Subject: New single-axis stage for the dealer range

We build linear axes for small assembly and inspection machines and sell them through dealers. They keep asking for a compact single-axis ball screw stage, supplied bare: the machine builder adds motor, switches and guarding. We expect to sell 3,000 a year.

It needs 100 mm of stroke, with at least 10 mm of overrun at each end. It should carry 30 kg on a level axis at up to 700 mm/s and take 2,730 N of thrust either way. The table must stand 17,000 N static, pressing or lifting. Customers' servomotors run to 5,000 rpm, and we don't want to ask for more than 6 N m at the shaft. Lost motion on reversal should stay under 0.05 mm.

Keep it within 340 mm long, including the shaft, 65 mm wide and 3.5 kg. It has to fit existing machines and brackets:
- payload face 50 mm above the base, with four M5 threads, 40 mm apart along the axis and 46 mm across;
- base fixed by M5 screws in three pairs, 100 mm apart along and 30 mm across;
- plain 8 mm h7 input shaft, 14 mm long, 25 mm above the base and ending 25 mm beyond the bracket face;
- motor bracket on a 40 mm pilot and four M6 threads, 48 mm across by 36 mm high, centred on the shaft.

The machines stand indoors at 10 to 40 °C, with dust and some fine chips. Greasing once a year, with a gun and without dismantling, is as much as users will do. Controls do fail, so a stall at full thrust against either end of travel must do no harm.

The dealer price leaves us a works cost of 280 euros. Please tell us where that hurts.

## Design

**One channel for frame, guide and nut**

Three loads size this stage: 2,730 N along the screw, 17,000 N up or down on the table, and a stall against either end. The 30 kg payload is only 300 N. The tight limits are 65 mm of width and a payload face 50 mm above the base.

The obvious layout is a base plate with two bought guides and a bought nut between them. A round nut for a 15 mm screw is about 34 mm across, and even size 9 miniature guide blocks are 20 mm wide. That makes 20 + 34 + 20 = 74 mm, so it loses on width. Instead I make the frame a steel channel with races in its walls, and the carriage a single block that is also the ball nut. The rail is 58 mm wide and the slider 44 mm wide in a 46 mm channel. Between the widened end of the nut's bore, 19.5 mm across, and the nearest ball return bore, 2.4 mm of steel remains.

For the guide I weigh one row of balls a side in Gothic arches against two rows a side in round races. The arch needs a wheel dressed to two flanks, and its balls touch at four points and slip more. Two rows need only a round wheel. I take 4 mm balls in 2.12 mm radius races with contact at 45 degrees. The upper rows carry the table and the lower rows hold it down, with 14 loaded balls in each row.

At 17,000 N each of 28 balls takes 17,000 / (28 × 0.707) = 859 N, if they share evenly. I estimate 3,800 MPa at the contact, against about 4,000 MPa where the rail's races start to dent. That is a thin margin, and if the four balls at the relieved ends carry nothing, 24 take 1,002 N each at about 4,000 MPa and it is gone. The load also spreads the walls with 8,500 N a side. The wall is thinnest at the wire slots, 3.1 mm. Lifting is the worse case: at the lower slot's lower edge the spreading force has a lever of 2.0 mm and the upward pull one of 3.2 mm, and both bend the wall outward. Over the 57 mm loaded length, 8,500 N × 5.2 mm gives about 490 MPa of bending, and the pull adds 50 MPa. Tempered 42CrMo4 yields at about 650 MPa here, so the plain wall should stand that, but the slot's sharp corners are still to be worked out and tested.

The rail is milled from that steel, its races induction hardened and ground. The slider is 16MnCr5, case hardened, because its races and nut groove must be hard while its core stays tough. Its races are relieved towards both ends, so that balls enter the load gradually.

The length follows from the slider. With its end stacks it is 104 mm long. Add 100 mm of stroke and 20 mm of overrun, and the rail needs 224 mm. I make it 240 mm, which also leaves 20 mm beyond the outer base screws. The base screws' heads sink 0.5 mm under the channel floor, so the slider passes over them.

**Lead, thrust and the end that holds the screw**

A 5 mm lead would need 8,400 rpm for 700 mm/s. A 20 mm lead would need 2,730 × 0.020 / 2π / 0.9 = 9.7 N m. A 10 mm lead needs 4,200 rpm and 4.8 N m, or about 5 N m with bearing drag. The 8 mm input shaft then sees 50 MPa in torsion.

The cost aim settles how the screw is made. Cutting it soft, hardening, straightening and thread grinding is the accurate route and the dear one. I start from bar that is already hardened and ground, turn the groove with CBN and lap it. No heat follows, so the lead stays as cut. The nut's groove is cut before hardening and lapped after it, and then the balls are selected by gauge.

Thrust is held at the drive end only, by a matched pair of 10 × 26 × 8 mm angular contact bearings, which set the 2,730 N limit. Fixing both ends would need a second pair and would fight the screw's growth in heat. The idle end has one 6000 bearing, free to slide in its seat.

The drive housing hangs on the end of a rail only 23 mm high, while the thrust acts at 25 mm. Two M5 bolts beside the bearing barrel would leave a thin margin, so two M4 bolts go through the web. At 7 kN and 5.5 kN each they total 25 kN. Thrust away from the rail tips the housing about its lower edge with 2,730 × 23.5 mm = 64 N m; the bolts hold with 25,000 × 5.5 mm = 138 N m. The housing's face is hollowed by 0.3 mm between its heel and the tops of the rail's walls, so the bolts press both. Two dowels at each end put the housings on the screw's axis.

Both housings are A356 aluminium. In steel, their 75 cm³ would add 0.4 kg, half of the 0.8 kg I have in hand. At 3,000 a year a gravity die pays against milling from solid, while a pressure die would be slow to earn back. The die asks for at least 1 degree of draft, and for 1 mm of stock on the faces that meet rail and bracket.

**Balls, grease and dust**

Fifty-three 3.175 mm balls serve the nut. A bent stainless tube carries them back over 2.5 loaded turns, and lies in a pocket below the payload face. The guide has 144 balls in four circuits, which turn round in moulded acetal end caps. One cap design serves both ends, which helps the cost.

For a year between greasings, grease alone is doubtful. Each end therefore carries a block of oil-filled LDPE that touches races and screw, with slots packed with grease. Steel sleeves carry the stack screws' force past it. A nitrile seal on a steel core closes each end. The idle seal has a tongue in the screw's groove. The drive seal runs past the groove's end within the stroke and can't have one, so an oil-filled ring in the slider wipes the groove there.

There are no cables. Small threads in the housings and slider take covers, a sensor rail and a sensor flag.

**Building it**

The screw is wound into the slider. Of the nut's balls, 38 go in through a tube hole and the other 15 come in the tube. The caps, guide balls, retaining wires and end stacks follow, and the carriage slides into the rail. The drive housing goes on with its bearings. A 4 mm key reaches its M5 bolts through the lower bracket threads. Cover, collar and locknut come next, with the screw held by its spanner flats, then the idle bearing and housing. Renewing a seal means taking off the housing and the bearings at its end.

**Against the email**

- Length, width: met, 307 and 58 mm. Mass: met, about 2.7 kg.
- Interfaces: met. The housings stay at or below 48 mm, so a wide payload plate clears them.
- Stroke and overrun: met, 136 mm between stops, 18 mm spare at each end. Beyond 7 mm of overrun the drive seal's lip runs over the screw's spanner flats, so they must start 3 mm nearer the drive end to clear the 10 mm asked for.
- 700 mm/s: met on motor speed, at 4,200 rpm. The return tube's life at that speed is to be tested.
- 30 kg payload: met on load if centred, about 15 N a ball at rest; an off-centre load is still to be worked out. Running life is to be tested.
- Motor torque: met, about 5 N m.
- 2,730 N thrust: to be tested. Away from the rail, I expect the wall tops to part above about 2,000 N and open by 0.04 mm at the limit, while the heel stays pressed. The load this adds to the web bolts, here and in a stall, has to be calculated.
- 17,000 N static: to be tested, for the thin margin on denting and the stress in the rail's walls. How the balls share must be worked out, and the rows lengthened if need be. Lifting over the middle pair puts up to 8,500 N on each base screw, past the 8,200 N proof load of M5 class 8.8, so users must fit 12.9.
- Lost motion: to be tested. The nut has no preload. As drawn a ball is free by 0.003 mm at each flank, so the play is 4 × 0.003 / 0.707 = 0.017 mm; at 0.008 mm it would be 0.045 mm. The drive housing's give comes on top and must be added.
- Yearly greasing: the interval is to be tested. With nipples on opposite sides, a stage against a wall would hide one. So each end cap has a working grease port on both sides, with a plug in the unused one, and both nipples face the same way. If that is toward the wall, nipples and plugs change places. The table's edge is 6.1 mm from a nipple's axis, too near for the usual 15 mm coupler, so it must be notched there.
- 10 to 40 °C, dust and fine chips: to be tested. Both ends of the carriage are sealed, but the rail is open on top unless the user adds a cover.
- Stall at the ends: to be tested. The seals cushion it, and the screw heads lie 1.35 mm under their faces. At the idle end two M5 bolts alone would barely hold: a full stall tips the housing with about 2,730 × 22.5 mm = 61 N m, against 14,000 × 4.5 mm = 63 N m from the bolts' preload. That joint would gape at the top and load the bolts further. So the idle housing has two M4 web bolts like the drive housing's, which raise the hold to 25,000 × 4.5 mm = about 112 N m. The top will probably still gape, as at the drive end, and the stall test must show that this does no harm. A crash at full speed and load is not covered; the machine's limit switches must prevent it, even with the control dead. Can you ask that of users? If not, the ends need buffers.
- Cost: not costed; quotes are needed. The hard-turned screw, cast housings and shared end cap serve it. The ground rail and slider are where it will hurt.

The screw can be back-driven, so an upright stage needs a motor with a brake.

design.py (build123d, millimetres) builds the pieces and their assembly, and ends with product, the parts list, where each made piece names the folder of its shop programs. Its other words: bodies: what moves as one, the first standing still; joins: how the copies of a body hold; joints: a tree, each at 0 in the pose drawn; flexible: thin and springy; stops: copies that meet at the end of a range; couples: gears, screws, belts and cables; order: each copy with the way it comes from, and how far; show: about six seconds of the product at work; stands: false if it is held, hung or bolted down; mounted: what a wall, door or bench holds; carries: the load of its use; yearly: how many are made in a year; spec: the ratings, loads, sizes and flows of such a product; tools: tool points with their payload. Part 1 of 2:

FILE: design.py
"""Single-axis ball screw stage: 58 mm channel rail, 15 x 10 screw, 100 mm nominal stroke.

X runs along the screw toward the input shaft. Heights count from the rail's underside.
"""
import math

from build123d import *


# Threads and holes
PITCH = {2.5: 0.45, 3: 0.5, 4: 0.7, 5: 0.8, 6: 1}
CLEARANCE_D = {2.5: 2.9, 3: 3.4, 4: 4.5, 5: 5.5}
DRILL_POINT = 140
TAP_ROOM = 2  # pitches of drilled hole under a blind thread
EDGE, BORE_EDGE = 0.5, 0.3  # lead-in of bores, spigots and shaft ends
REAM_STOCK = 0.2  # on the diameter

# Rail
RAIL_L, RAIL_W, RAIL_H = 240, 58, 23
RAIL_CHAMFER, SOLE_CHAMFER = 1, 2
DATUM_H, DATUM_STEP = 9.5, 0.3
CHANNEL_W = 46
FLOOR_Z, FLOOR_R = 11, 1
SOLE_RELIEF_W, SOLE_RELIEF_H = 18, 0.5
BASE_PITCH_X, BASE_PITCH_Y, BASE_STATIONS = 100, 30, 3  # for ISO 4762 M5 bolts
BASE_CBORE_D, BASE_CBORE_H = 9.5, 5.5
BOLT_Y, BOLT_Z, BOLT_M, BOLT_L, BOLT_THREAD = 24, 7, 5, 12, 9
WASHER_D, WASHER_BORE, WASHER_T = 9, 5.3, 1
WEB_BOLT_Y, WEB_BOLT_M, WEB_BOLT_L = 5.5, 4, 25  # two more bolts at each end, against thrust and stall
WEB_SEAT_X, WEB_CBORE_D = 18, 8.4
IDLE_WEB_BOLT_L, IDLE_WEB_SEAT_X = 16, 9
WEB_WASHER_D, WEB_WASHER_BORE, WEB_WASHER_T = 8, 4.3, 0.5
DOWEL_Y, DOWEL_Z, DOWEL_D, DOWEL_L = 11.5, 8, 3, 10  # two ISO 2338 pins put each housing on the screw's axis
DOWEL_IN, DOWEL_PLAY = 6, 0.01  # pressed so far into the rail; a close slip fit in the housing

# Guide: two closed rows of balls a side, in circular races. The upper rows carry the table and the lower rows hold it down.
GUIDE_BALL_D, RACE_R = 4, 2.12  # 53% of the ball
CONTACT_ANGLE, BALL_PLAY = 45, 0.003  # the play is set by the choice of ball gauge
RACE_Y, RACE_Z, ROW_PITCH = 22.5, 17.4, 5.3
CROWN_L, CROWN_H, RAMP_L, RAMP_H = 7.5, 0.01, 2.5, 0.25  # the slider's races ease the balls into the load
TURN_R, RETURN_D, RETURN_EDGE = 4.5, 4.4, 0.2
TURN_Y, RETURN_Y = RACE_Y - TURN_R, RACE_Y - 2 * TURN_R
GUIDE_BALL_PITCH, BALLS_IN_ROW, BALLS_IN_TURN = 4.1, 14, 4
WIRE_D, WIRE_Y, WIRE_BEND_R, HOOK_Y, HOOK_L = 0.6, 25.1, 1.2, 10.5, 3  # ball retainer
WIRE_SLOT_W, WIRE_SLOT_Y = 1.2, 25.6

# Ball screw, right-handed
AXIS_Z, SCREW_D, LEAD = 25, 15, 10
SCREW_BALL_D, BALL_CIRCLE_R, LOADED_TURNS = 3.175, 7.75, 2.5
ARCH_R, ARCH_FROM, ARCH_TO = 1.72, 32, 55  # flanks of the Gothic arch, in degrees from its root
ROOT_W = 1.3  # the root is relieved, and holds grease
BALL_STEP, BALLS_IN_NUT = 24, 38  # degrees from ball to ball
TUBE_BALL_PITCH, BALLS_IN_TUBE = 3.3, 15
GROOVE_END_X = 96.5
FLATS_X, FLATS_L, FLATS_AF, FLATS_ANGLE = 114, 10, 12, 40
INPUT_D, INPUT_X, TIP_X = 8, 158, 172  # h7, for a clamp coupling
JOURNAL_D, SEAL_LAND_D = 10, 14  # h5 under the bearing pair
IDLE_JOURNAL_D = JOURNAL_D + 0.01  # m5, pressed into the idle bearing
THREAD_X, THREAD_PITCH, UNDERCUT_W, UNDERCUT_D = 149, 1, 2, 8.5  # M10x1
CLIP_GROOVE_D, CLIP_GROOVE_W, CLIP_T, CLIP_LAND = 9.6, 1.1, 1, 1.2  # DIN 471 10x1

# Housings; their own x runs outward from the rail's end
HOUSING_Z0, HOUSING_Z1, HOUSING_R, HOUSING_EDGE_R = 1.5, 48, 1.5, 1
IDLE_T, DRIVE_T, FLANGE_T = 15, 27, 4.5
CAST_DRAFT, CAST_STOCK = 1, 1
RELIEF_Y, RELIEF_Z, RELIEF_R = 17, 14, 3
NOTCH_Y, NOTCH_Z, LEG_T = 10, 19.5, 5
BARREL_R = 23
HEEL_W, HEEL_Z, WALL_PAD_Z = 40, 4.5, 17  # the drive housing bears on a square heel and on the tops of the rail's walls
HOLLOW_H, HOLLOW_R = 0.3, 2  # its face is hollowed between them, so that the bolts press both
SEAT_R, SEAT_Z, SEAT_STOCK = 2, 12, 0.1  # milled seats for the washers
PANEL_X, PANEL_L, PANEL_W, PANEL_H, PANEL_R = 22, 6.5, 29, 0.5, 0.5  # sunk name panel
TOP_HOLE_X, TOP_HOLE_Y, TOP_HOLE_M, TOP_HOLE_THREAD = 6.5, 9, 4, 6  # for a top cover, their depth
SIDE_HOLE_M, SIDE_HOLE_THREAD = 3, 6  # for a sensor rail and side covers, their depth and the far side's
IDLE_SIDE_HOLES = [(9.5, 33), (9.5, 25), (9.5, 18)]
DRIVE_SIDE_HOLES = [(13, 38), (5, 25), (13, 24)]
BRACKET_M, BRACKET_THREAD, BRACKET_TOP_Z = 6, 10, 2 * AXIS_Z - BOLT_Z  # motor bracket holes: two through the legs, and two blind ones

# Support bearings
BEARING_D, BEARING_W, INNER_RING_D, SHIELD_D = 26, 8, 15.1, 22  # H7 seats for a 6000 at the idle end and for a 7000 pair
IDLE_BEARING_IN, IDLE_SEAT_H = 1, 10  # the outer ring floats, the seat's depth
IDLE_RECESS_D, IDLE_RECESS_H = 20, 12  # room for the retaining ring
SHOULDER_X, SHOULDER_D = 6, 18
LIP_SEAL_D, LIP_SEAL_W, LIP_SEAT_H = 21, 3, 4
COVER_D, COVER_T, COVER_LIP_T, COVER_BORE = 40, 4, 1, 15  # its rim is the motor bracket's pilot
COVER_GAP = 0.6  # under the flange, so that the spigot still clamps a pair that is 0.5 under width
COVER_PCD, COVER_SCREW_M, COVER_SCREW_L, COVER_THREAD = 33, 3, 10, 8
COVER_RECESS_D, COVER_RECESS_H = 40.5, 2.5
SLIP = 0.04  # play of spigot and collar
COLLAR_L = 8
LOCKNUT_D, LOCKNUT_AF, LOCKNUT_W = 19, 16, 7
SET_SCREW_M, SET_SCREW_L, PAD_D, PAD_T = 3, 3, 2.4, 1.5

# Slider; its own x runs from its middle
SLIDER_X = 7.5
SLIDER_L, SLIDER_W, SLIDER_Z0, SLIDER_CHAMFER = 60, 44, 11.5, 0.5
TABLE_W, TABLE_Z, WING_Z = 58, 50, 39
TROUGH_W, TROUGH_Z, ROOT_R = 34, 42, 0.5
TABLE_PITCH_X, TABLE_PITCH_Y, TABLE_M, TABLE_THREAD = 40, 46, 5, 8  # for the payload, their depth
FLAG_PITCH, FLAG_Z, FLAG_M, FLAG_THREAD = 45, 29, 3, 4  # for a sensor flag, their depth and the far side's
POCKET_X, POCKET_L, POCKET_W, POCKET_Z, POCKET_R = -12, 33, 25, 36, 3.5
NUT_BORE_D, NUT_L, NUT_RELIEF_D = 16.2, 35, 19.5
WIPER_D, WIPER_BORE, WIPER_W, WIPER_ARC = 19.3, 15.3, 8, 30  # the arc is its tooth's, in degrees
WIPER_SCREW_X, WIPER_SCREW_L, WIPER_SLOT_W, WIPER_SLOT_H = 5.5, 4, 3.2, 0.9  # from its inner face
PEG_Y, PEG_Z, PEG_D, PEG_L, PEG_HOLE_D, PEG_HOLE_H = 7.5, 14.5, 2.9, 2.5, 3, 3.5  # locate the end caps

# Return tube and its clamp; the tube's own x runs along the screw, the clamp's along the tube
TUBE_D, TUBE_WALL, TUBE_BEND_R = 4.4, 0.4, 6
TUBE_SEAT_D, TUBE_PORT_D = 4.5, 3.7
BEND_SLOT_L, BEND_SLOT_W, BEND_SLOT_Z = 3, 5, 32.7  # room under the bends
LEG_SHIFT = 0.35  # the balls leave the groove along its lead angle
TIP_H, TIP_NOTCH_H, TIP_NOTCH_Y = 2.4, 5.4, 7.5  # from the screw's axis
TIP_LAND, TIP_BEVEL = 0.15, 30  # the ends are bevelled outside, so that the tongues lie deep in the groove
TONGUE_TIP, TONGUE_ROOT = (0, 1.3), (-0.9, 2.2)  # pick-up tongue's edges along the screw, from its leg's middle
CLAMP_T, CLAMP_BEND_R, CLAMP_SLOPE, CLAMP_CROWN = 0.5, 0.8, 70, 2.8
CLAMP_H = TUBE_D - 0.3  # free height: screwed down, the strap bends and presses the tube onto its seats
CLAMP_HALF, CLAMP_SHORT, CLAMP_TOE, CLAMP_TOE_R = 11, 6, 5, 2
CLAMP_HOLE, CLAMP_SCREW_M, CLAMP_SCREW_L, CLAMP_THREAD = 8, 2.5, 3, 5  # the tapped holes run into the nut's bore

# End stacks; each piece's own x runs outward from its inner face
CAP_T, PLATE_T, LUBRICATOR_T, SEAL_T = 10, 0.8, 7.2, 4
STACK_TOP_Z, STACK_TOP_W, STACK_STEP_Z, STACK_CHAMFER = 40.5, 38, 30, 1.2
STACK_BORE_D = 16.4
STACK_SCREW_Y, STACK_SCREW_Z, STACK_M, STACK_SCREW_L, STACK_THREAD = 15, 26, 3, 25, 7.5
MOULD_DRAFT, CORE_DRAFT = 0.5, 1
GATE_ROOM = 0.7  # between a gate and its seat, for a vestige of up to 0.5
PORT_Z, PORT_M, PORT_PITCH, PORT_THREAD, PORT_H = 35.5, 6, 0.75, 13.2, 14.5  # M6x0.75 grease ports, their depth
DUCT_Y, DUCT_Z, DUCT_W, DUCT_H = 11.5, 38, 1.5, 1  # grease ducts
THROTTLE_W, THROTTLE_H = 1, 0.5  # narrows the short duct to the screw, so that the guides get their share
SCOOP_D, SCOOP_X = 3.5, 3.2  # carries the turn's wall into the rail's race
BEAK_W, BEAK_X = 0.8, 1.6  # runs the scoop out into the rail's slot, so that its tip lies outside the balls' path
GUIDE_R, GUIDE_L, GUIDE_PLAY = 2.8, ROW_PITCH + RETURN_D, 0.1
LUG_W, LUG_T, LUG_L, LUG_PLAY = 2, 1, 1, 0.2  # the return guide's gate lug, and its play in the cap's notch
MOULD_WALL, CORE_R, CORE_FLOOR_R, CAP_CORE_H = 1.5, 0.5, 0.4, 7.8
CAP_CORES = [  # outlines on one side of the middle
    [(0, 13), (8, 13), (8, 18), (0, 18)],
    [(0, 31.5), (3, 31.5), (3, 38.8), (0, 38.8)],
    [(8, 23.5), (12, 23.5), (12, 29), (17.5, 29), (17.5, 31.2), (10.5, 31.2), (10.5, 30), (8, 30)],
    [(18.2, 23.8), (20.5, 23.8), (20.5, 27.6), (18.2, 27.6)]]
HOOK_SLOT_H = 0.7
PLATE_WAIST_Z, PLATE_INSET, SHEET_R = 26, 1, 0.5
SLEEVE_D, SLEEVE_BORE, SLEEVE_HOLE_D = 5, 3.4, 5.2
LUBRICATOR_NIP = 0.1  # interference across the races and on the screw's diameter
OIL_SLOT_W, OIL_SLOT_H = 1.5, 4.8
OIL_SLOTS = [(0, 15.5, 37), (15, 20.5, 11), (12, 31.5, 9), (0, 36.3, 30)]  # y, z and length, on one side of the middle
SEAL_PLATE_T, SEAL_RIM, HEAD_ROOM_D = 1, 1.2, 6.4
SEAL_LIP_T, LIP_FLAT, LIP_TAPER = 0.9, 0.25, 30  # the lips taper to a narrow flat
LIP_SQUEEZE = 0.1  # the lips are drawn free, so far into rail and screw
NIPPLE_AF, NIPPLE_HEX_H, NIPPLE_L, NIPPLE_HEAD_D, NIPPLE_NECK_D = 7, 2.5, 8, 6.5, 4.8  # head to DIN 71412 A
NIPPLE_THREAD, NIPPLE_BORE = 12, 1.5
PLUG_L = 8  # closes the unused grease port

# Places that follow from the sizes
RAIL_END = RAIL_L / 2
DOWEL_ROOM = DOWEL_L - DOWEL_IN + 1
IDLE_SHOULDER_X = -RAIL_END - IDLE_BEARING_IN
CLIP_X = IDLE_SHOULDER_X - BEARING_W
TAIL_X = CLIP_X - CLIP_GROOVE_W - CLIP_LAND
PAIR_X = RAIL_END + SHOULDER_X
COLLAR_X = PAIR_X + 2 * BEARING_W
SPIGOT_L = RAIL_END + DRIVE_T - COVER_RECESS_H + COVER_GAP - COLLAR_X
COVER_L = SPIGOT_L + COVER_T
LOCKNUT_X = COLLAR_X + COLLAR_L
CAP_X = SLIDER_L / 2
PLATE_X = CAP_X + CAP_T
LUBRICATOR_X = PLATE_X + PLATE_T
SEAL_X = LUBRICATOR_X + LUBRICATOR_T
WIRE_X = PLATE_X - HOOK_SLOT_H + WIRE_D / 2
HALF_TRAVEL = RAIL_END - SEAL_X - SEAL_T
TRAVEL = [-HALF_TRAVEL - SLIDER_X, HALF_TRAVEL - SLIDER_X]
RACE_SHIFT = (RACE_R - GUIDE_BALL_D / 2 - BALL_PLAY) * math.cos(math.radians(CONTACT_ANGLE))
LEAD_ANGLE = math.atan(LEAD / (2 * math.pi * BALL_CIRCLE_R))
HALF_CIRCUIT = LOADED_TURNS * LEAD / 2
NUT_PHASE_X = POCKET_X + HALF_CIRCUIT  # where the groove passes the +y side
SHAFT_PHASE_X = SLIDER_X + NUT_PHASE_X + LEAD * FLATS_ANGLE / 360
WIPER_X = NUT_L - CAP_X
WIPER_FLAT_Z = NUT_RELIEF_D / 2 - GATE_ROOM
WIPER_TOOTH_X = (POCKET_X - WIPER_X) % LEAD  # where the groove passes under the screw
LEG_X = HALF_CIRCUIT + LEG_SHIFT
TUBE_HALF = math.hypot(LEG_X, BALL_CIRCLE_R)
TUBE_ANGLE = math.degrees(math.atan2(BALL_CIRCLE_R, LEG_X))
TUBE_H = POCKET_Z + TUBE_D / 2 - AXIS_Z
CLAMP_CURVE = 2 * CLAMP_BEND_R + CLAMP_T
CLAMP_FLANK = (CLAMP_H - CLAMP_CURVE * (1 - math.cos(math.radians(CLAMP_SLOPE)))) / math.sin(math.radians(CLAMP_SLOPE))
CLAMP_FOOT = CLAMP_CROWN / 2 + CLAMP_CURVE * math.sin(math.radians(CLAMP_SLOPE)) + CLAMP_FLANK * math.cos(math.radians(CLAMP_SLOPE))

SIDES = (1, -1)
BASE_HOLES = [((i - (BASE_STATIONS - 1) / 2) * BASE_PITCH_X, s * BASE_PITCH_Y / 2) for i in range(BASE_STATIONS) for s in SIDES]
TABLE_HOLES = [(e * TABLE_PITCH_X / 2, s * TABLE_PITCH_Y / 2) for e in SIDES for s in SIDES]
TUBE_HOLES = [(POCKET_X + s * LEG_X, s * BALL_CIRCLE_R) for s in SIDES]
CLAMP_PLAN = [(s * x, s * y) for s in SIDES for x, y in (
    (CLAMP_SHORT, CLAMP_CROWN / 2), (CLAMP_SHORT, CLAMP_FOOT), (-CLAMP_TOE, CLAMP_HALF), (-CLAMP_HALF, CLAMP_HALF), (-CLAMP_HALF, CLAMP_CROWN / 2))]
CLAMP_HOLES = [(-s * CLAMP_HOLE, s * CLAMP_HOLE) for s in SIDES]
CLAMP_SCREWS = [(POCKET_X + p.X, p.Y) for p in (Vector(hole).rotate(Axis.Z, TUBE_ANGLE) for hole in CLAMP_HOLES)]
BOLTS = [(s * BOLT_Y, BOLT_Z) for s in SIDES]
WEB_BOLTS = [(s * WEB_BOLT_Y, BOLT_Z) for s in SIDES]
DOWELS = [(s * DOWEL_Y, DOWEL_Z) for s in SIDES]
ROWS_Z = [RACE_Z + row * ROW_PITCH / 2 for row in SIDES]
RACES = [(s * RACE_Y, z) for s in SIDES for z in ROWS_Z]
RETURNS = [(s * RETURN_Y, z) for s in SIDES for z in ROWS_Z]
RAIL_RACES, SLIDER_RACES = ([(s * (RACE_Y - way * RACE_SHIFT), RACE_Z + row * (ROW_PITCH / 2 + way * RACE_SHIFT)) for s in SIDES for row in SIDES]
                            for way in SIDES)  # the arcs' centres
RACE_END = [(CAP_X - CROWN_L, RACE_R), (CAP_X - RAMP_L, RACE_R + CROWN_H), (CAP_X, RACE_R + RAMP_H)]  # radii along a slider's race
PEGS = [(s * PEG_Y, PEG_Z) for s in SIDES]
STACK_SCREWS = [(s * STACK_SCREW_Y, STACK_SCREW_Z) for s in SIDES]
BRACKET_TOP_HOLES = [(s * BOLT_Y, BRACKET_TOP_Z) for s in SIDES]
COVER_SCREWS = [(s * COVER_PCD / math.sqrt(8), e * COVER_PCD / math.sqrt(8)) for s in SIDES for e in SIDES]

ON_BASE = (Align.CENTER, Align.MIN)
STANDING = (Align.CENTER, Align.CENTER, Align.MIN)
HANGING = (Align.CENTER, Align.CENTER, Align.MAX)


# Shared features

def symmetric(half):
    """A whole outline from its right half, listed from the bottom up."""
    return [*half, *((-y, z) for y, z in reversed(half))]


def facing(point, normal):
    """A place on a face, with z pointing out of the piece."""
    return Plane(origin=point, z_dir=normal).location


def along_x(x, y=0, z=AXIS_Z):
    """A place whose own z points along +X."""
    return Pos(x, y, z) * Plane.YZ.location


def drilled_hole(d, depth):
    """A blind hole under z = 0 that ends in the drill's point."""
    point = d / 2 / math.tan(math.radians(DRILL_POINT / 2))
    with BuildPart() as hole:
        with BuildSketch(Plane.XZ):
            Polygon((0, 0), (0, -depth - point), (d / 2, -depth), (d / 2, 0), align=None)
        revolve(axis=Axis.Z)
    return hole.part


def mouth(d, edge):
    """A 90 degree countersink under z = 0, for a hole of diameter d."""
    with BuildPart() as cone:
        Cone(0, d / 2 + edge, d / 2 + edge, align=HANGING)
    return cone.part


def tapped_hole(m, depth, edge=0):
    """A blind coarse thread under z = 0, with its tap drill and any countersink."""
    with BuildPart() as hole:
        add(drilled_hole(m - PITCH[m], depth + TAP_ROOM * PITCH[m]))
        Cylinder(m / 2, depth, align=HANGING)
        if edge:
            add(mouth(m, edge))
    return hole.part


def dowel_hole(d, depth):
    """A blind reamed hole under z = 0, with its lead-in."""
    with BuildPart() as hole:
        add(drilled_hole(DOWEL_D - REAM_STOCK, depth + EDGE))
        Cylinder(d / 2, depth, align=HANGING)
        add(mouth(d, BORE_EDGE))
    return hole.part


def arch_centre(way):
    """How far a flank's centre lies from the ball's, along the screw and across it; the lead stretches the ball's track to an ellipse."""
    sin, cos = math.sin(math.radians(CONTACT_ANGLE)), math.cos(math.radians(CONTACT_ANGLE))
    short = SCREW_BALL_D / 2
    long = short * math.sqrt(1 + math.tan(LEAD_ANGLE) ** 2 * BALL_CIRCLE_R / (BALL_CIRCLE_R + way * short * cos))
    reach = math.hypot(long * sin, short * cos)
    return (ARCH_R - BALL_PLAY - long ** 2 / reach) * sin, (ARCH_R - BALL_PLAY - short ** 2 / reach) * cos


def on_arch(way, angle, radius=ARCH_R):
    """A point of a flank, so many degrees from the root: its radius, and its distance from the groove's middle."""
    along, across = arch_centre(way)
    angle = math.radians(angle)
    return BALL_CIRCLE_R + way * (radius * math.cos(angle) - across), radius * math.sin(angle) - along


def on_slope(way, angle, half, radius=ARCH_R):
    """The groove's radius where it is 2 x half wide, on the straight flank that meets the arch at that angle."""
    r, across = on_arch(way, angle, radius)
    return r + way * (across - half) * math.tan(math.radians(ARCH_TO))


def groove_turn(way, turns=1, sink=0):
    """Ball groove about X, from the +y side at x = 0; way is -1 in the shaft and 1 in the nut; sink deepens it, for a lip."""
    (low_r, low), (high_r, high) = on_arch(way, ARCH_FROM), on_arch(way, ARCH_TO)
    rim = 0.75 * SCREW_BALL_D
    root_r, rim_r = on_slope(way, ARCH_FROM, ROOT_W / 2), on_slope(way, ARCH_TO, rim)
    with BuildPart() as turn:
        with BuildLine() as path:
            Helix(LEAD, turns * LEAD, BALL_CIRCLE_R)
        with BuildSketch(Plane.XZ.shift_origin((way * sink, 0, 0))):
            with BuildLine():
                Polyline((low_r, low), (root_r, ROOT_W / 2), (root_r, -ROOT_W / 2), (low_r, -low))
                Polyline((high_r, high), (rim_r, rim), (rim_r, -rim), (high_r, -high))
                for s in SIDES:
                    RadiusArc((high_r, s * high), (low_r, s * low), s * way * ARCH_R)
            make_face()
        sweep(path=path.line, is_frenet=True)
    return Plane.YZ * turn.part


def on_helix(x, phase_x):
    """The place of a groove turn that starts at x."""
    return Location((x, 0, 0), ((x - phase_x) / LEAD * 360 % 360, 0, 0))


# Frame

def make_rail():
    """Channel rail with two ball races in each wall."""
    foot, wall, inner = RAIL_W / 2, RAIL_W / 2 - DATUM_STEP, CHANNEL_W / 2
    with BuildPart() as rail:
        with BuildSketch(Plane.YZ) as section:
            Polygon(*symmetric([
                (SOLE_RELIEF_W / 2, SOLE_RELIEF_H), (SOLE_RELIEF_W / 2, 0), (foot - SOLE_CHAMFER, 0), (foot, SOLE_CHAMFER),
                (foot, DATUM_H), (wall, DATUM_H), (wall, RAIL_H - RAIL_CHAMFER), (wall - RAIL_CHAMFER, RAIL_H),
                (inner + BORE_EDGE, RAIL_H), (inner, RAIL_H - BORE_EDGE), (inner, FLOOR_Z)]), align=None)
            fillet(section.vertices().filter_by_position(Axis.Y, FLOOR_Z - 0.1, FLOOR_Z + 0.1), FLOOR_R)
            with Locations(*RAIL_RACES):
                Circle(RACE_R, mode=Mode.SUBTRACT)
            with Locations(*[(0, z) for z in ROWS_Z]):
                Rectangle(2 * WIRE_SLOT_Y, WIRE_SLOT_W, mode=Mode.SUBTRACT)
        extrude(amount=RAIL_END, both=True)
        with Locations(*[(x, y, FLOOR_Z) for x, y in BASE_HOLES]):
            CounterBoreHole(CLEARANCE_D[BOLT_M] / 2, BASE_CBORE_D / 2, BASE_CBORE_H)
        for end in SIDES:
            with Locations(*[facing((end * RAIL_END, y, z), (end, 0, 0)) for y, z in BOLTS]):
                add(tapped_hole(BOLT_M, BOLT_THREAD), mode=Mode.SUBTRACT)
            with Locations(*[facing((end * RAIL_END, y, z), (end, 0, 0)) for y, z in DOWELS]):
                add(dowel_hole(DOWEL_D, DOWEL_IN), mode=Mode.SUBTRACT)
            with Locations(*[facing((end * RAIL_END, y, z), (end, 0, 0)) for y, z in WEB_BOLTS]):
                add(tapped_hole(WEB_BOLT_M, BOLT_THREAD), mode=Mode.SUBTRACT)
    return rail.part


def housing_block(length):
    """Drafted block with round corners, and machining stock on its rail face."""
    with BuildPart() as block:
        with BuildSketch(Plane.YZ.offset(-CAST_STOCK)):
            with Locations((0, HOUSING_Z0)):
                Rectangle(RAIL_W, HOUSING_Z1 - HOUSING_Z0, align=ON_BASE)
        extrude(amount=length + CAST_STOCK, taper=CAST_DRAFT)
        fillet(block.edges().filter_by_position(Axis.X, 0, length - 1), HOUSING_R)
    return block.part


def housing_holes(side_holes):
    """Holes for bolts, dowels, top cover and sensor rail."""
    with BuildPart() as holes:
        with BuildSketch(Plane.YZ):
            with Locations(*BOLTS):
                Circle(CLEARANCE_D[BOLT_M] / 2)
        extrude(amount=FLANGE_T + CAST_STOCK)
        with Locations(*[facing((0, y, z), (-1, 0, 0)) for y, z in DOWELS]):
            add(dowel_hole(DOWEL_D + DOWEL_PLAY, DOWEL_ROOM))
        with Locations(*[(TOP_HOLE_X, s * TOP_HOLE_Y, HOUSING_Z1) for s in SIDES]):
            add(tapped_hole(TOP_HOLE_M, TOP_HOLE_THREAD, EDGE))
        with Locations(*[facing((x, s * RAIL_W / 2, z), (0, s, 0)) for x, z in side_holes for s in SIDES]):
            add(tapped_hole(SIDE_HOLE_M, SIDE_HOLE_THREAD, EDGE))
    return holes.part


def idle_casting():
    """The idle housing as it leaves the die."""
    with BuildPart() as casting:
        add(housing_block(IDLE_T))
        fillet(casting.edges().group_by(Axis.X)[-1], HOUSING_EDGE_R)
        with BuildSketch(Plane.YZ.offset(FLANGE_T)):
            with Locations(*[(s * (RELIEF_Y + RELIEF_Z), 0) for s in SIDES]):
                RectangleRounded(2 * RELIEF_Z, 2 * RELIEF_Z, RELIEF_R)
        extrude(amount=IDLE_T, taper=-CAST_DRAFT, mode=Mode.SUBTRACT)
        with BuildSketch(Plane.YZ.offset(-CAST_STOCK)):
            with Locations((0, AXIS_Z)):
                Circle(BEARING_D / 2 - CAST_STOCK)
        extrude(amount=IDLE_SEAT_H, taper=3 * CAST_DRAFT, mode=Mode.SUBTRACT)
        fillet(casting.edges(Select.LAST).sort_by(Axis.X)[-1], HOUSING_R)
    return casting.part


def make_idle_housing():
    """Carries the floating bearing in a blind seat."""
    seat, recess = BEARING_D / 2, IDLE_RECESS_D / 2
    with BuildPart() as housing:
        add(idle_casting())
        split(bisect_by=Plane.YZ)
        fillet(housing.faces().sort_by(Axis.X)[0].outer_wire().edges(), HOUSING_EDGE_R)
        with BuildSketch(Plane.XY.offset(AXIS_Z)):
            Polygon((0, 0), (IDLE_RECESS_H, 0), (IDLE_RECESS_H, recess), (IDLE_SEAT_H, recess), (IDLE_SEAT_H, seat),
                    (EDGE, seat), (0, seat + EDGE), align=None)
        revolve(axis=Axis((0, 0, AXIS_Z), (1, 0, 0)), mode=Mode.SUBTRACT)
        add(housing_holes(IDLE_SIDE_HOLES), mode=Mode.SUBTRACT)
        with Locations(Plane.YZ.offset(IDLE_T)):
            with Locations(*WEB_BOLTS):
                CounterBoreHole(CLEARANCE_D[WEB_BOLT_M] / 2, WEB_CBORE_D / 2, IDLE_T - IDLE_WEB_SEAT_X)
    return housing.part


def bolt_notches():
    """The rooms for the bolt heads, between the drive housing's flange and legs."""
    lean = NOTCH_Z * math.tan(math.radians(CAST_DRAFT))
    x0, x1, flare = FLANGE_T + SEAT_STOCK, DRIVE_T - LEG_T, HOUSING_R + EDGE
    with BuildPart() as notches:
        with BuildSketch(Plane.XZ) as side:
            Polygon((x0 - flare, 0), (x1 + flare, 0), (x1 + flare, HOUSING_Z0), (x1, HOUSING_Z0), (x1 - lean, NOTCH_Z),
                    (x0 + lean, NOTCH_Z), (x0, HOUSING_Z0), (x0 - flare, HOUSING_Z0), align=None)
            fillet(side.vertices().filter_by_position(Axis.X, x0, x1), HOUSING_R)
        extrude(amount=RAIL_W / 2 + LEG_T, both=True)
        with BuildSketch(Plane.YZ):
            Polygon(*symmetric([(NOTCH_Y, 0), (NOTCH_Y + lean, NOTCH_Z)]), align=None)
            with Locations((0, AXIS_Z)):
                Circle(BARREL_R)
        extrude(amount=DRIVE_T, mode=Mode.SUBTRACT)
    return notches.part


def name_panel(height):
    """The room over the sunk panel in the drive housing's top."""
    top = HOUSING_Z1 - PANEL_X * math.tan(math.radians(CAST_DRAFT))
    with BuildPart() as panel:
        with BuildSketch(Plane.XY.offset(top - PANEL_H)):
            with Locations((PANEL_X, 0)):
                RectangleRounded(PANEL_L, PANEL_W, PANEL_R)
        extrude(amount=height, taper=-CAST_DRAFT)
    return panel.part


def drive_casting():
    """The drive housing as it leaves the die."""
    with BuildPart() as casting:
        add(housing_block(DRIVE_T + CAST_STOCK))
        add(bolt_notches(), mode=Mode.SUBTRACT)
        add(name_panel(2 * PANEL_H), mode=Mode.SUBTRACT)
        for x, d in ((SHOULDER_X + CAST_STOCK, BEARING_D), (-CAST_STOCK, SHOULDER_D)):
            with BuildSketch(Plane.YZ.offset(x)):
                with Locations((0, AXIS_Z)):
                    Circle(d / 2 - 2 * CAST_STOCK)
            extrude(amount=DRIVE_T, taper=-2 * CAST_DRAFT, mode=Mode.SUBTRACT)
    return casting.part


def face_hollows():
    """The hollows in the drive housing's rail face, as y, z, width and height: one at the floor and one at each wall."""
    top, low, width = FLOOR_Z + BORE_EDGE, FLOOR_Z - 1, RAIL_W - CHANNEL_W
    return [(0, (HEEL_Z + top) / 2, HEEL_W, top - HEEL_Z),
            *[(s * (RAIL_W / 2 - 1), (low + WALL_PAD_Z) / 2, width, WALL_PAD_Z - low) for s in SIDES]]


def make_drive_housing():
    """Carries the bearing pair; the key reaches its bolts through the lower bracket holes.

    The M5 bolts are tightened to 7 kN and the M4 to 5.5 kN, which presses both the heel and the wall tops.
    """
    seat, lip, shoulder = BEARING_D / 2, LIP_SEAL_D / 2, SHOULDER_D / 2
    recess, floor = COVER_RECESS_D / 2, DRIVE_T - COVER_RECESS_H
    with BuildPart() as housing:
        add(drive_casting())
        split(bisect_by=Plane.YZ)
        split(bisect_by=Plane.YZ.offset(DRIVE_T), keep=Keep.BOTTOM)
        for end in (0, -1):
            fillet(housing.faces().sort_by(Axis.X)[end].outer_wire().edges(), HOUSING_EDGE_R)
        # Square heel, and the hollows above it
        slope = math.tan(math.radians(CAST_DRAFT))
        with BuildSketch(Plane.XZ):
            Polygon(*[(x, HOUSING_Z0 + (x + CAST_STOCK) * slope) for x in (0, 2 * HOUSING_EDGE_R)], (0, HEEL_Z), align=None)
        extrude(amount=HEEL_W / 2, both=True)
        with BuildSketch(Plane.YZ):
            for y, z, width, height in face_hollows():
                with Locations((y, z)):
                    RectangleRounded(width, height, HOLLOW_R)
        extrude(amount=HOLLOW_H, mode=Mode.SUBTRACT)
        with BuildSketch(Plane.XY.offset(AXIS_Z)):
            Polygon((0, 0), (DRIVE_T, 0), (DRIVE_T, recess), (floor, recess), (floor, seat + EDGE), (floor - EDGE, seat), (SHOULDER_X, seat),
                    (SHOULDER_X, shoulder), (LIP_SEAT_H, shoulder), (LIP_SEAT_H, lip), (EDGE, lip), (0, lip + EDGE), align=None)
        revolve(axis=Axis((0, 0, AXIS_Z), (1, 0, 0)), mode=Mode.SUBTRACT)
        # Square seats for the washers on the drafted flange
        with BuildSketch():
            with Locations(*[(FLANGE_T + SEAT_R, y) for y, _ in BOLTS]):
                SlotCenterToCenter(WASHER_D + 1, 2 * SEAT_R, rotation=90)
        extrude(amount=SEAT_Z, mode=Mode.SUBTRACT)
        add(housing_holes(DRIVE_SIDE_HOLES), mode=Mode.SUBTRACT)
        with Locations(Plane.YZ.offset(DRIVE_T)):
            with Locations(*[(y, AXIS_Z + z, -COVER_RECESS_H) for y, z in COVER_SCREWS]):
                add(tapped_hole(COVER_SCREW_M, COVER_THREAD), mode=Mode.SUBTRACT)
            with Locations(*BRACKET_TOP_HOLES):
                add(tapped_hole(BRACKET_M, BRACKET_THREAD), mode=Mode.SUBTRACT)
            with Locations(*BOLTS):
                Hole(BRACKET_M / 2, LEG_T + CAST_STOCK)
            with Locations(*WEB_BOLTS):
                CounterBoreHole(CLEARANCE_D[WEB_BOLT_M] / 2, WEB_CBORE_D / 2, DRIVE_T - WEB_SEAT_X)
    return housing.part


def make_bearing_cover():
    """Clamps the outer rings of the pair and holds the outer lip seal"""
    spigot, rim, lip = (BEARING_D - SLIP) / 2, COVER_D / 2, LIP_SEAL_D / 2
    with BuildPart() as cover:
        with BuildSketch(Plane.XZ):
            Polygon((lip + EDGE, 0), (spigot - EDGE, 0), (spigot, EDGE), (spigot, SPIGOT_L), (rim, SPIGOT_L), (rim, COVER_L - EDGE),
                    (rim - EDGE, COVER_L), (COVER_BORE / 2, COVER_L), (COVER_BORE / 2, COVER_L - COVER_LIP_T),
                    (lip, COVER_L - COVER_LIP_T), (lip, EDGE), align=None)
        revolve(axis=Axis.Z)
        with Locations(*COVER_SCREWS):
            Hole(CLEARANCE_D[COVER_SCREW_M] / 2)
    return cover.part


# Screw

def make_screw_shaft():
    """Ball screw with its journals, locknut thread, spanner flats and input end."""
    r, land, journal, tail, tip = SCREW_D / 2, SEAL_LAND_D / 2, JOURNAL_D / 2, IDLE_JOURNAL_D / 2, INPUT_D / 2
    turns = math.ceil((GROOVE_END_X - IDLE_SHOULDER_X + ARCH_R) / LEAD)
    with BuildPart() as shaft:
        with BuildSketch():
            Polygon((TAIL_X, 0), (TIP_X, 0), (TIP_X, tip - EDGE), (TIP_X - EDGE, tip), (INPUT_X, tip), (INPUT_X, journal - EDGE),
                    (INPUT_X - EDGE, journal), (PAIR_X, journal), (PAIR_X, land - EDGE), (PAIR_X - EDGE, land), (RAIL_END, land),
                    (RAIL_END - EDGE, r), (IDLE_SHOULDER_X + EDGE, r), (IDLE_SHOULDER_X, r - EDGE), (IDLE_SHOULDER_X, tail),
                    (TAIL_X + EDGE, tail), (TAIL_X, tail - EDGE), align=None)
            for x, width, d in ((CLIP_X, CLIP_GROOVE_W, CLIP_GROOVE_D), (THREAD_X, UNDERCUT_W, UNDERCUT_D)):
                with Locations((x, d / 2)):
                    Rectangle(width, journal, align=(Align.MAX, Align.MIN), mode=Mode.SUBTRACT)
        revolve(axis=Axis.X)
        with Locations(*[facing((FLATS_X, 0, s * FLATS_AF / 2), (0, 0, s)) for s in SIDES]):
            Box(FLATS_L, SCREW_D, r, align=STANDING, mode=Mode.SUBTRACT)
        groove = groove_turn(-1)
        for k in range(1, turns + 1):
            with Locations(on_helix(GROOVE_END_X - k * LEAD, SHAFT_PHASE_X)):
                add(groove, clean=False, mode=Mode.SUBTRACT)
    return shaft.part


def make_collar():
    """Spacer between inner rings and locknut; the outer lip seal runs on it"""
    with BuildPart() as collar:
        Cylinder(SEAL_LAND_D / 2, COLLAR_L, align=STANDING)
        chamfer(collar.edges().filter_by(GeomType.CIRCLE), EDGE)
        Hole((JOURNAL_D + SLIP) / 2)
        chamfer(collar.edges(Select.LAST).filter_by(GeomType.CIRCLE), BORE_EDGE)
    return collar.part


def make_locknut():
    """Square M10x1 nut with a set screw in one corner"""
    with BuildPart() as nut:
        Cylinder(LOCKNUT_D / 2, LOCKNUT_W, align=STANDING)
        chamfer(nut.edges().filter_by(GeomType.CIRCLE), EDGE)
        Box(LOCKNUT_AF, LOCKNUT_AF, LOCKNUT_W, rotation=(0, 0, 45), align=STANDING, mode=Mode.INTERSECT)
        Hole(JOURNAL_D / 2)
        with Locations(facing((0, 0, LOCKNUT_W / 2), (0, 1, 0))):
            Cylinder(SET_SCREW_M / 2, LOCKNUT_D, align=STANDING, mode=Mode.SUBTRACT)
    return nut.part


def make_lock_pad():
    """Brass slug between the set screw and the shaft's thread"""
    with BuildPart() as pad:
        Cylinder(PAD_D / 2, PAD_T, align=STANDING)
    return pad.part


# Slider

def make_slider():
    """Carriage, table and ball nut in one piece."""
    flank, wing, trough = SLIDER_W / 2, TABLE_W / 2, TROUGH_W / 2
    bore, relief = NUT_BORE_D / 2, NUT_RELIEF_D / 2
    with BuildPart() as slider:
        with BuildSketch(Plane.YZ) as section:
            Polygon(*symmetric([
                (flank - SLIDER_CHAMFER, SLIDER_Z0), (flank, SLIDER_Z0 + SLIDER_CHAMFER), (flank, WING_Z), (wing, WING_Z),
                (wing, TABLE_Z - EDGE), (wing - EDGE, TABLE_Z), (trough + EDGE, TABLE_Z), (trough, TABLE_Z - EDGE), (trough, TROUGH_Z)]), align=None)
            fillet([v for v in section.vertices() if (round(abs(v.X)), round(v.Y)) in ((flank, WING_Z), (trough, TROUGH_Z))], ROOT_R)
            with Locations(*RETURNS):
                Circle(RETURN_D / 2, mode=Mode.SUBTRACT)
        extrude(amount=CAP_X, both=True)
        # Crowned races, and the lead-ins of the return bores
        for y, z in SLIDER_RACES:
            with BuildSketch(Plane((0, y, z))):
                Polygon(*symmetric([(CAP_X, 0), *reversed(RACE_END)]), align=None)
            revolve(axis=Axis((0, y, z), (1, 0, 0)), mode=Mode.SUBTRACT)
        with Locations(*[facing((end * CAP_X, y, z), (end, 0, 0)) for end in SIDES for y, z in RETURNS]):
            add(mouth(RETURN_D, RETURN_EDGE), mode=Mode.SUBTRACT)
        # Pocket for the return tube
        with BuildSketch(Plane.XY.offset(POCKET_Z)):
            with Locations((POCKET_X, 0)):
                RectangleRounded(POCKET_L, POCKET_W, POCKET_R)
        extrude(amount=TROUGH_Z - POCKET_Z, mode=Mode.SUBTRACT)
        floor_edges, *_, rim_edges = slider.edges(Select.LAST).group_by(Axis.Z)
        chamfer(rim_edges, EDGE)
        fillet(floor_edges, ROOT_R)
        with BuildSketch(Plane.XY.offset(AXIS_Z)):
            Polygon((-CAP_X, 0), (CAP_X, 0), (CAP_X, relief + EDGE), (CAP_X - EDGE, relief), (WIPER_X, relief), (WIPER_X, bore),
                    (EDGE - CAP_X, bore), (-CAP_X, bore + EDGE), align=None)
        revolve(axis=Axis((0, 0, AXIS_Z), (1, 0, 0)), mode=Mode.SUBTRACT)
        groove, turns = groove_turn(1), math.ceil((NUT_L + 2 * ARCH_R) / LEAD)
        for k in range(turns):
            with Locations(Pos(0, 0, AXIS_Z) * on_helix(NUT_L / 2 - CAP_X + (k - turns / 2) * LEAD, NUT_PHASE_X)):
                add(groove, clean=False, mode=Mode.SUBTRACT)
        for d, z in ((TUBE_SEAT_D, AXIS_Z + TIP_H), (TUBE_PORT_D, AXIS_Z)):
            with Locations(*[(x, y, z) for x, y in TUBE_HOLES]):
                Cylinder(d / 2, POCKET_Z - z, align=STANDING, mode=Mode.SUBTRACT)
        with BuildSketch(Plane((POCKET_X, 0, BEND_SLOT_Z)).rotated((0, 0, TUBE_ANGLE))):
            with GridLocations(2 * TUBE_HALF - BEND_SLOT_L, 0, 2, 1):
                SlotCenterToCenter(BEND_SLOT_L, BEND_SLOT_W)
        extrude(amount=POCKET_Z - BEND_SLOT_Z, mode=Mode.SUBTRACT)
        with Locations(*[(x, y, POCKET_Z) for x, y in CLAMP_SCREWS]):
            Cylinder(CLAMP_SCREW_M / 2, CLAMP_THREAD, align=HANGING, mode=Mode.SUBTRACT)
        # Wiper, payload, flag, stack and peg holes
        with Locations((WIPER_X + WIPER_SCREW_X, 0, SLIDER_Z0)):
            Cylinder(SET_SCREW_M / 2, AXIS_Z - SLIDER_Z0, align=STANDING, mode=Mode.SUBTRACT)
        with Locations(*[(x, y, TABLE_Z) for x, y in TABLE_HOLES]):
            add(tapped_hole(TABLE_M, TABLE_THREAD, BORE_EDGE), mode=Mode.SUBTRACT)
        for end in SIDES:
            with Locations(*[facing((end * FLAG_PITCH / 2, s * flank, FLAG_Z), (0, s, 0)) for s in SIDES]):
                add(tapped_hole(FLAG_M, FLAG_THREAD, BORE_EDGE), mode=Mode.SUBTRACT)
            with Locations(*[facing((end * CAP_X, y, z), (end, 0, 0)) for y, z in STACK_SCREWS]):
                add(tapped_hole(STACK_M, STACK_THREAD), mode=Mode.SUBTRACT)
            with Locations(*[facing((end * CAP_X, y, z), (end, 0, 0)) for y, z in PEGS]):
                add(drilled_hole(PEG_HOLE_D, PEG_HOLE_H), mode=Mode.SUBTRACT)
    return slider.part


def make_nut_wiper():
    """Oil-filled ring that closes the nut toward the drive end; its tooth wipes and oils the screw's groove"""
    with BuildPart() as wiper:
        with BuildSketch(Plane.YZ):
            Circle(WIPER_D / 2)
        extrude(amount=WIPER_W, taper=CORE_DRAFT)
        with BuildSketch(Plane.YZ.offset(WIPER_TOOTH_X)):
            Circle(WIPER_BORE / 2)
        extrude(amount=WIPER_W, taper=-CORE_DRAFT, both=True, mode=Mode.SUBTRACT)
        with Locations(on_helix(WIPER_TOOTH_X - LEAD * WIPER_ARC / 720, WIPER_TOOTH_X + LEAD / 4)):
            add(groove_turn(-1, WIPER_ARC / 360))
        # The set screw's tip lies at the end of a slot, and keeps the ring against its shoulder and from turning
        with BuildSketch(Plane.XY.offset(WIPER_SLOT_H - WIPER_D / 2)):
            SlotCenterPoint((WIPER_W, 0), (WIPER_SCREW_X, 0), WIPER_SLOT_W)
        extrude(amount=-WIPER_SLOT_H, mode=Mode.SUBTRACT)
        # Flat for the gate, opposite the slot
        split(bisect_by=Plane.XY.offset(WIPER_FLAT_Z), keep=Keep.BOTTOM)
    return wiper.part


def make_return_tube():
    """Carries the screw's balls back across the nut; its origin lies on the screw's axis."""
    with BuildPart() as tube:
        with BuildLine() as path:
            FilletPolyline((-LEG_X, -BALL_CIRCLE_R, TIP_H), (-LEG_X, -BALL_CIRCLE_R, TUBE_H),
                           (LEG_X, BALL_CIRCLE_R, TUBE_H), (LEG_X, BALL_CIRCLE_R, TIP_H), radius=TUBE_BEND_R)
        with BuildSketch(Plane((-LEG_X, -BALL_CIRCLE_R, TIP_H))):
            Circle(TUBE_D / 2)
            Circle(TUBE_D / 2 - TUBE_WALL, mode=Mode.SUBTRACT)
        sweep(path=path.line)
        # The ends clear the screw's lands, and a tapered tongue dips into its groove
        land, outside = TUBE_D / 2 - TUBE_WALL + TIP_LAND, TUBE_D / 2
        for s in SIDES:
            leg = Plane((s * LEG_X, s * BALL_CIRCLE_R, 0), x_dir=(s, 0, 0), z_dir=(0, -s, 0))
            with BuildSketch(leg):
                Polygon((land, TIP_H), (outside + EDGE, TIP_H),
                        (outside + EDGE, TIP_H + (outside + EDGE - land) / math.tan(math.radians(TIP_BEVEL))), align=None)
            revolve(axis=Axis(leg.origin, (0, 0, 1)), mode=Mode.SUBTRACT)
            with BuildSketch(leg.offset(BALL_CIRCLE_R - TIP_NOTCH_Y)):
                Rectangle(2 * TUBE_D, TIP_NOTCH_H, align=ON_BASE)
                Polygon(*[(x, TIP_H) for x in TONGUE_TIP], *[(x, TIP_NOTCH_H) for x in reversed(TONGUE_ROOT)], align=None, mode=Mode.SUBTRACT)
            extrude(amount=TUBE_D, mode=Mode.SUBTRACT)
    return tube.part


def make_tube_clamp():
    """Hat-shaped strap over the return tube."""
    crown, inner, outer = CLAMP_CROWN / 2, CLAMP_BEND_R, CLAMP_BEND_R + CLAMP_T
    with BuildPart() as clamp:
        with BuildSketch(Plane.YZ):
            with BuildLine():
                for z, top_r, foot_r in ((0, inner, outer), (CLAMP_T, outer, inner)):
                    top = Line((0, CLAMP_H + z), (crown, CLAMP_H + z))
                    knee = JernArc(top @ 1, top % 1, top_r, -CLAMP_SLOPE)
                    flank = PolarLine(knee @ 1, CLAMP_FLANK, -CLAMP_SLOPE)
                    heel = JernArc(flank @ 1, flank % 1, foot_r, CLAMP_SLOPE)
                    Line(heel @ 1, (CLAMP_HALF, z))
                Line((0, CLAMP_H), (0, CLAMP_H + CLAMP_T))
                Line((CLAMP_HALF, 0), (CLAMP_HALF, CLAMP_T))
            make_face()
            mirror(about=Plane.YZ)
        extrude(amount=CLAMP_HALF, both=True)
        with BuildSketch() as plan:
            Polygon(*CLAMP_PLAN, align=None)
            toes = plan.vertices().group_by(Axis.Y)
            fillet(toes[0] + toes[-1], CLAMP_TOE_R)
            with Locations(*CLAMP_HOLES):
                Circle(CLEARANCE_D[CLAMP_SCREW_M] / 2, mode=Mode.SUBTRACT)
        extrude(amount=TUBE_D + CLAMP_T, mode=Mode.INTERSECT)
    return clamp.part


def stack_corners(waist=0, heel=SLIDER_CHAMFER):
    """The outline that cap, plate, lubricator and seal share; waist narrows it inside the rail, and heel cuts its lower corners."""
    flank, neck = SLIDER_W / 2, STACK_TOP_W / 2
    step_in = [(flank - waist, PLATE_WAIST_Z - waist), (flank, PLATE_WAIST_Z)] if waist else []
    return symmetric([
        (flank - waist - heel, SLIDER_Z0), (flank - waist, SLIDER_Z0 + heel), *step_in,
        (flank, STACK_STEP_Z - STACK_CHAMFER), (flank - STACK_CHAMFER, STACK_STEP_Z), (neck + EDGE, STACK_STEP_Z), (neck, STACK_STEP_Z + EDGE),
        (neck, STACK_TOP_Z - STACK_CHAMFER), (neck - STACK_CHAMFER, STACK_TOP_Z)])


def coring(halves, face_x, depth):
    """Drafted hollows in the outer face of a moulding, which leave a wall round its bore."""
    with BuildPart() as hollows:
        with BuildSketch(Plane.YZ.offset(face_x - depth)) as floors:
            for half in halves:
                Polygon(*half, align=None)
            mirror(about=Plane.YZ)
            with Locations((0, AXIS_Z)):
                Circle(STACK_BORE_D / 2 + MOULD_WALL, mode=Mode.SUBTRACT)
            fillet(floors.vertices(), CORE_R)
        extrude(amount=depth + 1, taper=-CORE_DRAFT)
        fillet(hollows.edges().group_by(Axis.X)[0], CORE_FLOOR_R)
    return hollows.part


def port_core(side, length):
    """The pin that moulds a grease port at its tap drill's size."""
    with BuildPart() as core:
        with Locations(facing((CAP_T / 2, side * (STACK_TOP_W / 2 - PORT_H), PORT_Z), (0, side, 0))):
            Cylinder((PORT_M - PORT_PITCH) / 2, length, align=STANDING)
    return core.part

def cap_ways():
    """What is sunk into the end cap's inner face: ball turns, return guide seats and grease ducts"""
    with BuildPart() as ways:
        for side in SIDES:
            with BuildSketch(Plane((0, side * TURN_Y, RACE_Z), x_dir=(0, -1, 0), z_dir=(-1, 0, 0))):
                with GridLocations(0, ROW_PITCH, 1, 2):
                    Rectangle(TURN_R, RETURN_D, align=(Align.MIN, Align.CENTER))
                    with Locations((TURN_R, 0)):
                        Circle(RETURN_D / 2)
                Rectangle(GUIDE_R + GUIDE_PLAY, GUIDE_L + 2 * GUIDE_PLAY, align=(Align.MIN, Align.CENTER))
            revolve(axis=Axis((0, side * TURN_Y, 0), (0, 0, 1)), revolution_arc=180)
        # Notches for the guides' lugs and their gates
        with BuildSketch(Plane.YZ):
            with Locations(*[(s * TURN_Y, RACE_Z + GUIDE_L / 2) for s in SIDES]):
                Rectangle(LUG_W + 2 * LUG_PLAY, LUG_L + GATE_ROOM, align=ON_BASE)
        extrude(amount=LUG_T + LUG_PLAY)
        with BuildSketch(Plane.YZ):
            with Locations((0, DUCT_Z)):
                Rectangle(2 * DUCT_Y + DUCT_W, DUCT_W)
            with Locations(*[(s * DUCT_Y, min(ROWS_Z)) for s in SIDES]):
                Rectangle(DUCT_W, DUCT_Z - min(ROWS_Z), align=ON_BASE)
        extrude(amount=DUCT_H)
        with BuildSketch(Plane.YZ):
            with Locations((0, AXIS_Z)):
                Rectangle(THROTTLE_W, DUCT_Z - AXIS_Z, align=ON_BASE)
        extrude(amount=THROTTLE_H)
        # Both ports open into the ducts, so that the nipple can sit on either side
        with BuildSketch(Plane.YZ):
            with Locations(*[(s * (STACK_TOP_W / 2 - PORT_H + DUCT_W), PORT_Z) for s in SIDES]):
                Rectangle(DUCT_W, DUCT_Z - PORT_Z, align=ON_BASE)
        extrude(amount=CAP_T / 2)
    return ways.part


def cap_moulding():
    """The end cap before its ports are tapped."""
    with BuildPart() as cap:
        with BuildSketch(Plane.YZ):
            Polygon(*stack_corners(), align=None)
        extrude(amount=CAP_T, taper=MOULD_DRAFT)
        with BuildSketch(Plane.YZ.offset(SCOOP_X)):
            with Locations(*RACES):
                Circle(SCOOP_D / 2)
        extrude(amount=CAP_T - SCOOP_X, taper=MOULD_DRAFT)
        # The beaks; the retainers lie on their backs
        with BuildSketch(Plane.YZ.offset(BEAK_X)):
            with Locations(*[(0, z) for z in ROWS_Z]):
                Rectangle(2 * WIRE_Y - WIRE_D, BEAK_W)
        extrude(amount=WIRE_X - WIRE_BEND_R - CAP_X - BEAK_X)
        with BuildSketch(Plane.YZ):
            with Locations(*PEGS):
                Circle(PEG_D / 2)
        extrude(amount=-PEG_L)
        chamfer(cap.edges().group_by(Axis.X)[0], EDGE)
        add(cap_ways(), mode=Mode.SUBTRACT)
        with BuildSketch(Plane.YZ):
            with Locations((0, AXIS_Z)):
                Circle(STACK_BORE_D / 2)
            with Locations(*STACK_SCREWS):
                Circle(CLEARANCE_D[STACK_M] / 2)
        extrude(amount=CAP_T + 1, taper=-CORE_DRAFT, mode=Mode.SUBTRACT)
        add(coring(CAP_CORES, CAP_T, CAP_CORE_H), mode=Mode.SUBTRACT)
        # Slots and eyes for the retainers' hooks
        for side in SIDES:
            for z in ROWS_Z:
                with BuildSketch(Plane.XY.offset(z)) as slot:
                    floor, bend, back = CAP_T - HOOK_SLOT_H, WIRE_X - WIRE_BEND_R - CAP_X, WIRE_Y - WIRE_D / 2
                    with BuildLine():
                        Polyline((bend, side * back), (CAP_T, side * back), (CAP_T, side * HOOK_Y), (floor, side * HOOK_Y), (floor, side * (back + bend - floor)))
                        RadiusArc((floor, side * (back + bend - floor)), (bend, side * back), side * (bend - floor))
                    make_face()
                extrude(slot.sketch, amount=WIRE_SLOT_W / 2, both=True, mode=Mode.SUBTRACT)
                with Locations(facing((CAP_T, side * HOOK_Y, z), (1, 0, 0))):
                    CounterSinkHole(WIRE_SLOT_W / 2, WIRE_SLOT_W / 2 + WIRE_BEND_R, HOOK_L + HOOK_SLOT_H, 90)
            add(port_core(side, PORT_H), mode=Mode.SUBTRACT)
    return cap.part


def make_end_cap():
    """Turns the guide rows round and leads the grease to guide and screw; the cap at the idle end feeds the nut."""
    with BuildPart() as cap:
        add(cap_moulding())
        with Locations(*[facing((CAP_T / 2, s * STACK_TOP_W / 2, PORT_Z), (0, s, 0)) for s in SIDES]):
            Hole(PORT_M / 2, PORT_THREAD)
    return cap.part


def make_return_guide():
    """Half spool that forms the inside of both ball turns on one side"""
    with BuildPart() as guide:
        with BuildSketch(Plane((0, 0, 0), x_dir=(0, -1, 0), z_dir=(-1, 0, 0))):
            Rectangle(GUIDE_R, GUIDE_L, align=(Align.MIN, Align.CENTER))
            with Locations(*[(TURN_R, z - RACE_Z) for z in ROWS_Z]):
                Circle(RETURN_D / 2, mode=Mode.SUBTRACT)
        revolve(axis=Axis.Z, revolution_arc=180)
        # The lug carries the gate away from the end face, and lets the guide go in only one way up
        with BuildSketch(Plane.YZ):
            with Locations((0, GUIDE_L / 2)):
                Rectangle(LUG_W, LUG_L, align=ON_BASE)
        extrude(amount=LUG_T)
    return guide.part


def make_ball_retainer():
    """Wire that keeps a loaded row in the slider while it is off the rail"""
    with BuildPart() as retainer:
        with BuildLine() as path:
            FilletPolyline(*symmetric([(WIRE_X - HOOK_L, HOOK_Y), (WIRE_X, HOOK_Y), (WIRE_X, WIRE_Y)]), radius=WIRE_BEND_R)
        with BuildSketch(Plane((WIRE_X - HOOK_L, HOOK_Y, 0), z_dir=(1, 0, 0))):
            Circle(WIRE_D / 2)
        sweep(path=path.line)
    return retainer.part


def make_protector_plate():
    """Backs the lubricator and closes the end cap."""
    with BuildPart() as plate:
        with BuildSketch(Plane.YZ) as blank:
            Polygon(*stack_corners(PLATE_INSET, STACK_CHAMFER), align=None)
            fillet(blank.vertices(), SHEET_R)
            with Locations((0, AXIS_Z)):
                Circle(STACK_BORE_D / 2, mode=Mode.SUBTRACT)
            with Locations(*STACK_SCREWS):
                Circle(CLEARANCE_D[STACK_M] / 2, mode=Mode.SUBTRACT)
        extrude(amount=PLATE_T)
    return plate.part


def make_lubricator():
    """Block of oil-filled resin that wets the rail's races and the screw's lands; it shrinks onto the screw as it gives up oil."""
    with BuildPart() as lubricator:
        with BuildSketch(Plane.YZ):
            Polygon(*stack_corners(), align=None)
        extrude(amount=LUBRICATOR_T, taper=MOULD_DRAFT)
        with BuildSketch(Plane.YZ):
            with Locations(*RACES):
                Circle((GUIDE_BALL_D + LUBRICATOR_NIP) / 2)
        extrude(amount=LUBRICATOR_T, taper=MOULD_DRAFT)
        with BuildSketch(Plane.YZ):
            with Locations((0, AXIS_Z)):
                Circle((SCREW_D - LUBRICATOR_NIP) / 2)
            with Locations(*STACK_SCREWS):
                Circle(SLEEVE_HOLE_D / 2)
        extrude(amount=LUBRICATOR_T + 1, taper=-MOULD_DRAFT, mode=Mode.SUBTRACT)
        with BuildSketch(Plane.YZ.offset(LUBRICATOR_T - OIL_SLOT_H)):
            for y, z, length in OIL_SLOTS:
                with Locations((y, z), (-y, z)):
                    SlotOverall(length, OIL_SLOT_W)
        extrude(amount=OIL_SLOT_H, taper=-CORE_DRAFT, mode=Mode.SUBTRACT)
        fillet(lubricator.edges(Select.LAST).group_by(Axis.X)[0], CORE_FLOOR_R)
    return lubricator.part


def make_sleeve():
    """Takes the stack screw's force past the lubricator"""
    with BuildPart() as sleeve:
        Cylinder(SLEEVE_D / 2, LUBRICATOR_T, align=STANDING)
        Hole(SLEEVE_BORE / 2)
    return sleeve.part


def make_seal_plate():
    """Steel core of the end seal"""
    with BuildPart() as plate:
        with BuildSketch(Plane.YZ) as blank:
            Polygon(*stack_corners(heel=2 * SEAL_RIM), align=None)
            offset(amount=-SEAL_RIM, kind=Kind.INTERSECTION)
            fillet(blank.vertices(), SHEET_R)
            with Locations((0, AXIS_Z)):
                Circle(STACK_BORE_D / 2 + SEAL_RIM, mode=Mode.SUBTRACT)
            with Locations(*STACK_SCREWS):
                Circle(CLEARANCE_D[STACK_M] / 2, mode=Mode.SUBTRACT)
        extrude(amount=SEAL_PLATE_T)
    return plate.part


def lip_sections():
    """The edge of the seal's lip in the rail's channel, races and slots."""
    plane = Plane.YZ.offset(SEAL_T - LIP_FLAT)
    with BuildSketch(plane) as channel:
        with Locations((0, FLOOR_Z - LIP_SQUEEZE)):
            RectangleRounded(CHANNEL_W + 2 * LIP_SQUEEZE, RAIL_H - FLOOR_Z, FLOOR_R + LIP_SQUEEZE, align=ON_BASE)
    with BuildSketch(plane) as races:
        with Locations(*RAIL_RACES):
            Circle(RACE_R + LIP_SQUEEZE)
    with BuildSketch(plane) as slots:
        with Locations(*[(0, z) for z in ROWS_Z]):
            Rectangle(2 * WIRE_SLOT_Y, WIRE_SLOT_W)
    return channel.sketch, races.sketch, slots.sketch


def make_end_seal():
    """Wipes the rail's channel and the screw's lands, and cushions the slider at the end of its travel.

    At the drive end it runs on past the groove's end, so there the nut wiper closes the groove.
    """
    root, edge = STACK_BORE_D / 2, SCREW_D / 2 - LIP_SQUEEZE
    with BuildPart() as seal:
        with BuildSketch(Plane.YZ):
            Polygon(*stack_corners(), align=None)
            with Locations((0, AXIS_Z)):
                Circle(root, mode=Mode.SUBTRACT)
        extrude(amount=SEAL_T)
        for section in lip_sections():
            extrude(section, amount=LIP_FLAT, dir=(1, 0, 0))
            extrude(section, amount=SEAL_LIP_T - LIP_FLAT, dir=(-1, 0, 0), taper=LIP_TAPER)
        with Locations(along_x(0)):
            Hole(root)
        with BuildSketch(Plane.XY.offset(AXIS_Z)):
            Polygon((SEAL_T - SEAL_LIP_T, root), (SEAL_T - LIP_FLAT, edge), (SEAL_T, edge), (SEAL_T, root), align=None)
        revolve(axis=Axis((0, 0, AXIS_Z), (1, 0, 0)))
        add(make_seal_plate(), mode=Mode.SUBTRACT)
        with Locations(Plane.YZ):
            with Locations(*STACK_SCREWS):
                Hole(HEAD_ROOM_D / 2)
    return seal.part


def make_idle_seal():
    """The end seal at the idle end, with a tongue on its lip that closes and wipes the screw's groove"""
    phase_x = LEAD / 2 - NUT_PHASE_X - SEAL_X
    with BuildPart() as tongue:
        with Locations(Pos(0, 0, AXIS_Z) * on_helix(SEAL_T - (SEAL_LIP_T + LEAD) / 2, phase_x)):
            add(groove_turn(-1, sink=LIP_SQUEEZE))
        with Locations(along_x(SEAL_T)):
            Cylinder(STACK_BORE_D, SEAL_LIP_T, align=HANGING, mode=Mode.INTERSECT)
    with BuildPart() as seal:
        add(make_end_seal())
        add(tongue.part)
    return seal.part


# Bought parts

def ring(outside, bore, width):
    with BuildPart() as part:
        Cylinder(outside / 2, width, align=STANDING)
        Hole(bore / 2)
    return part.part
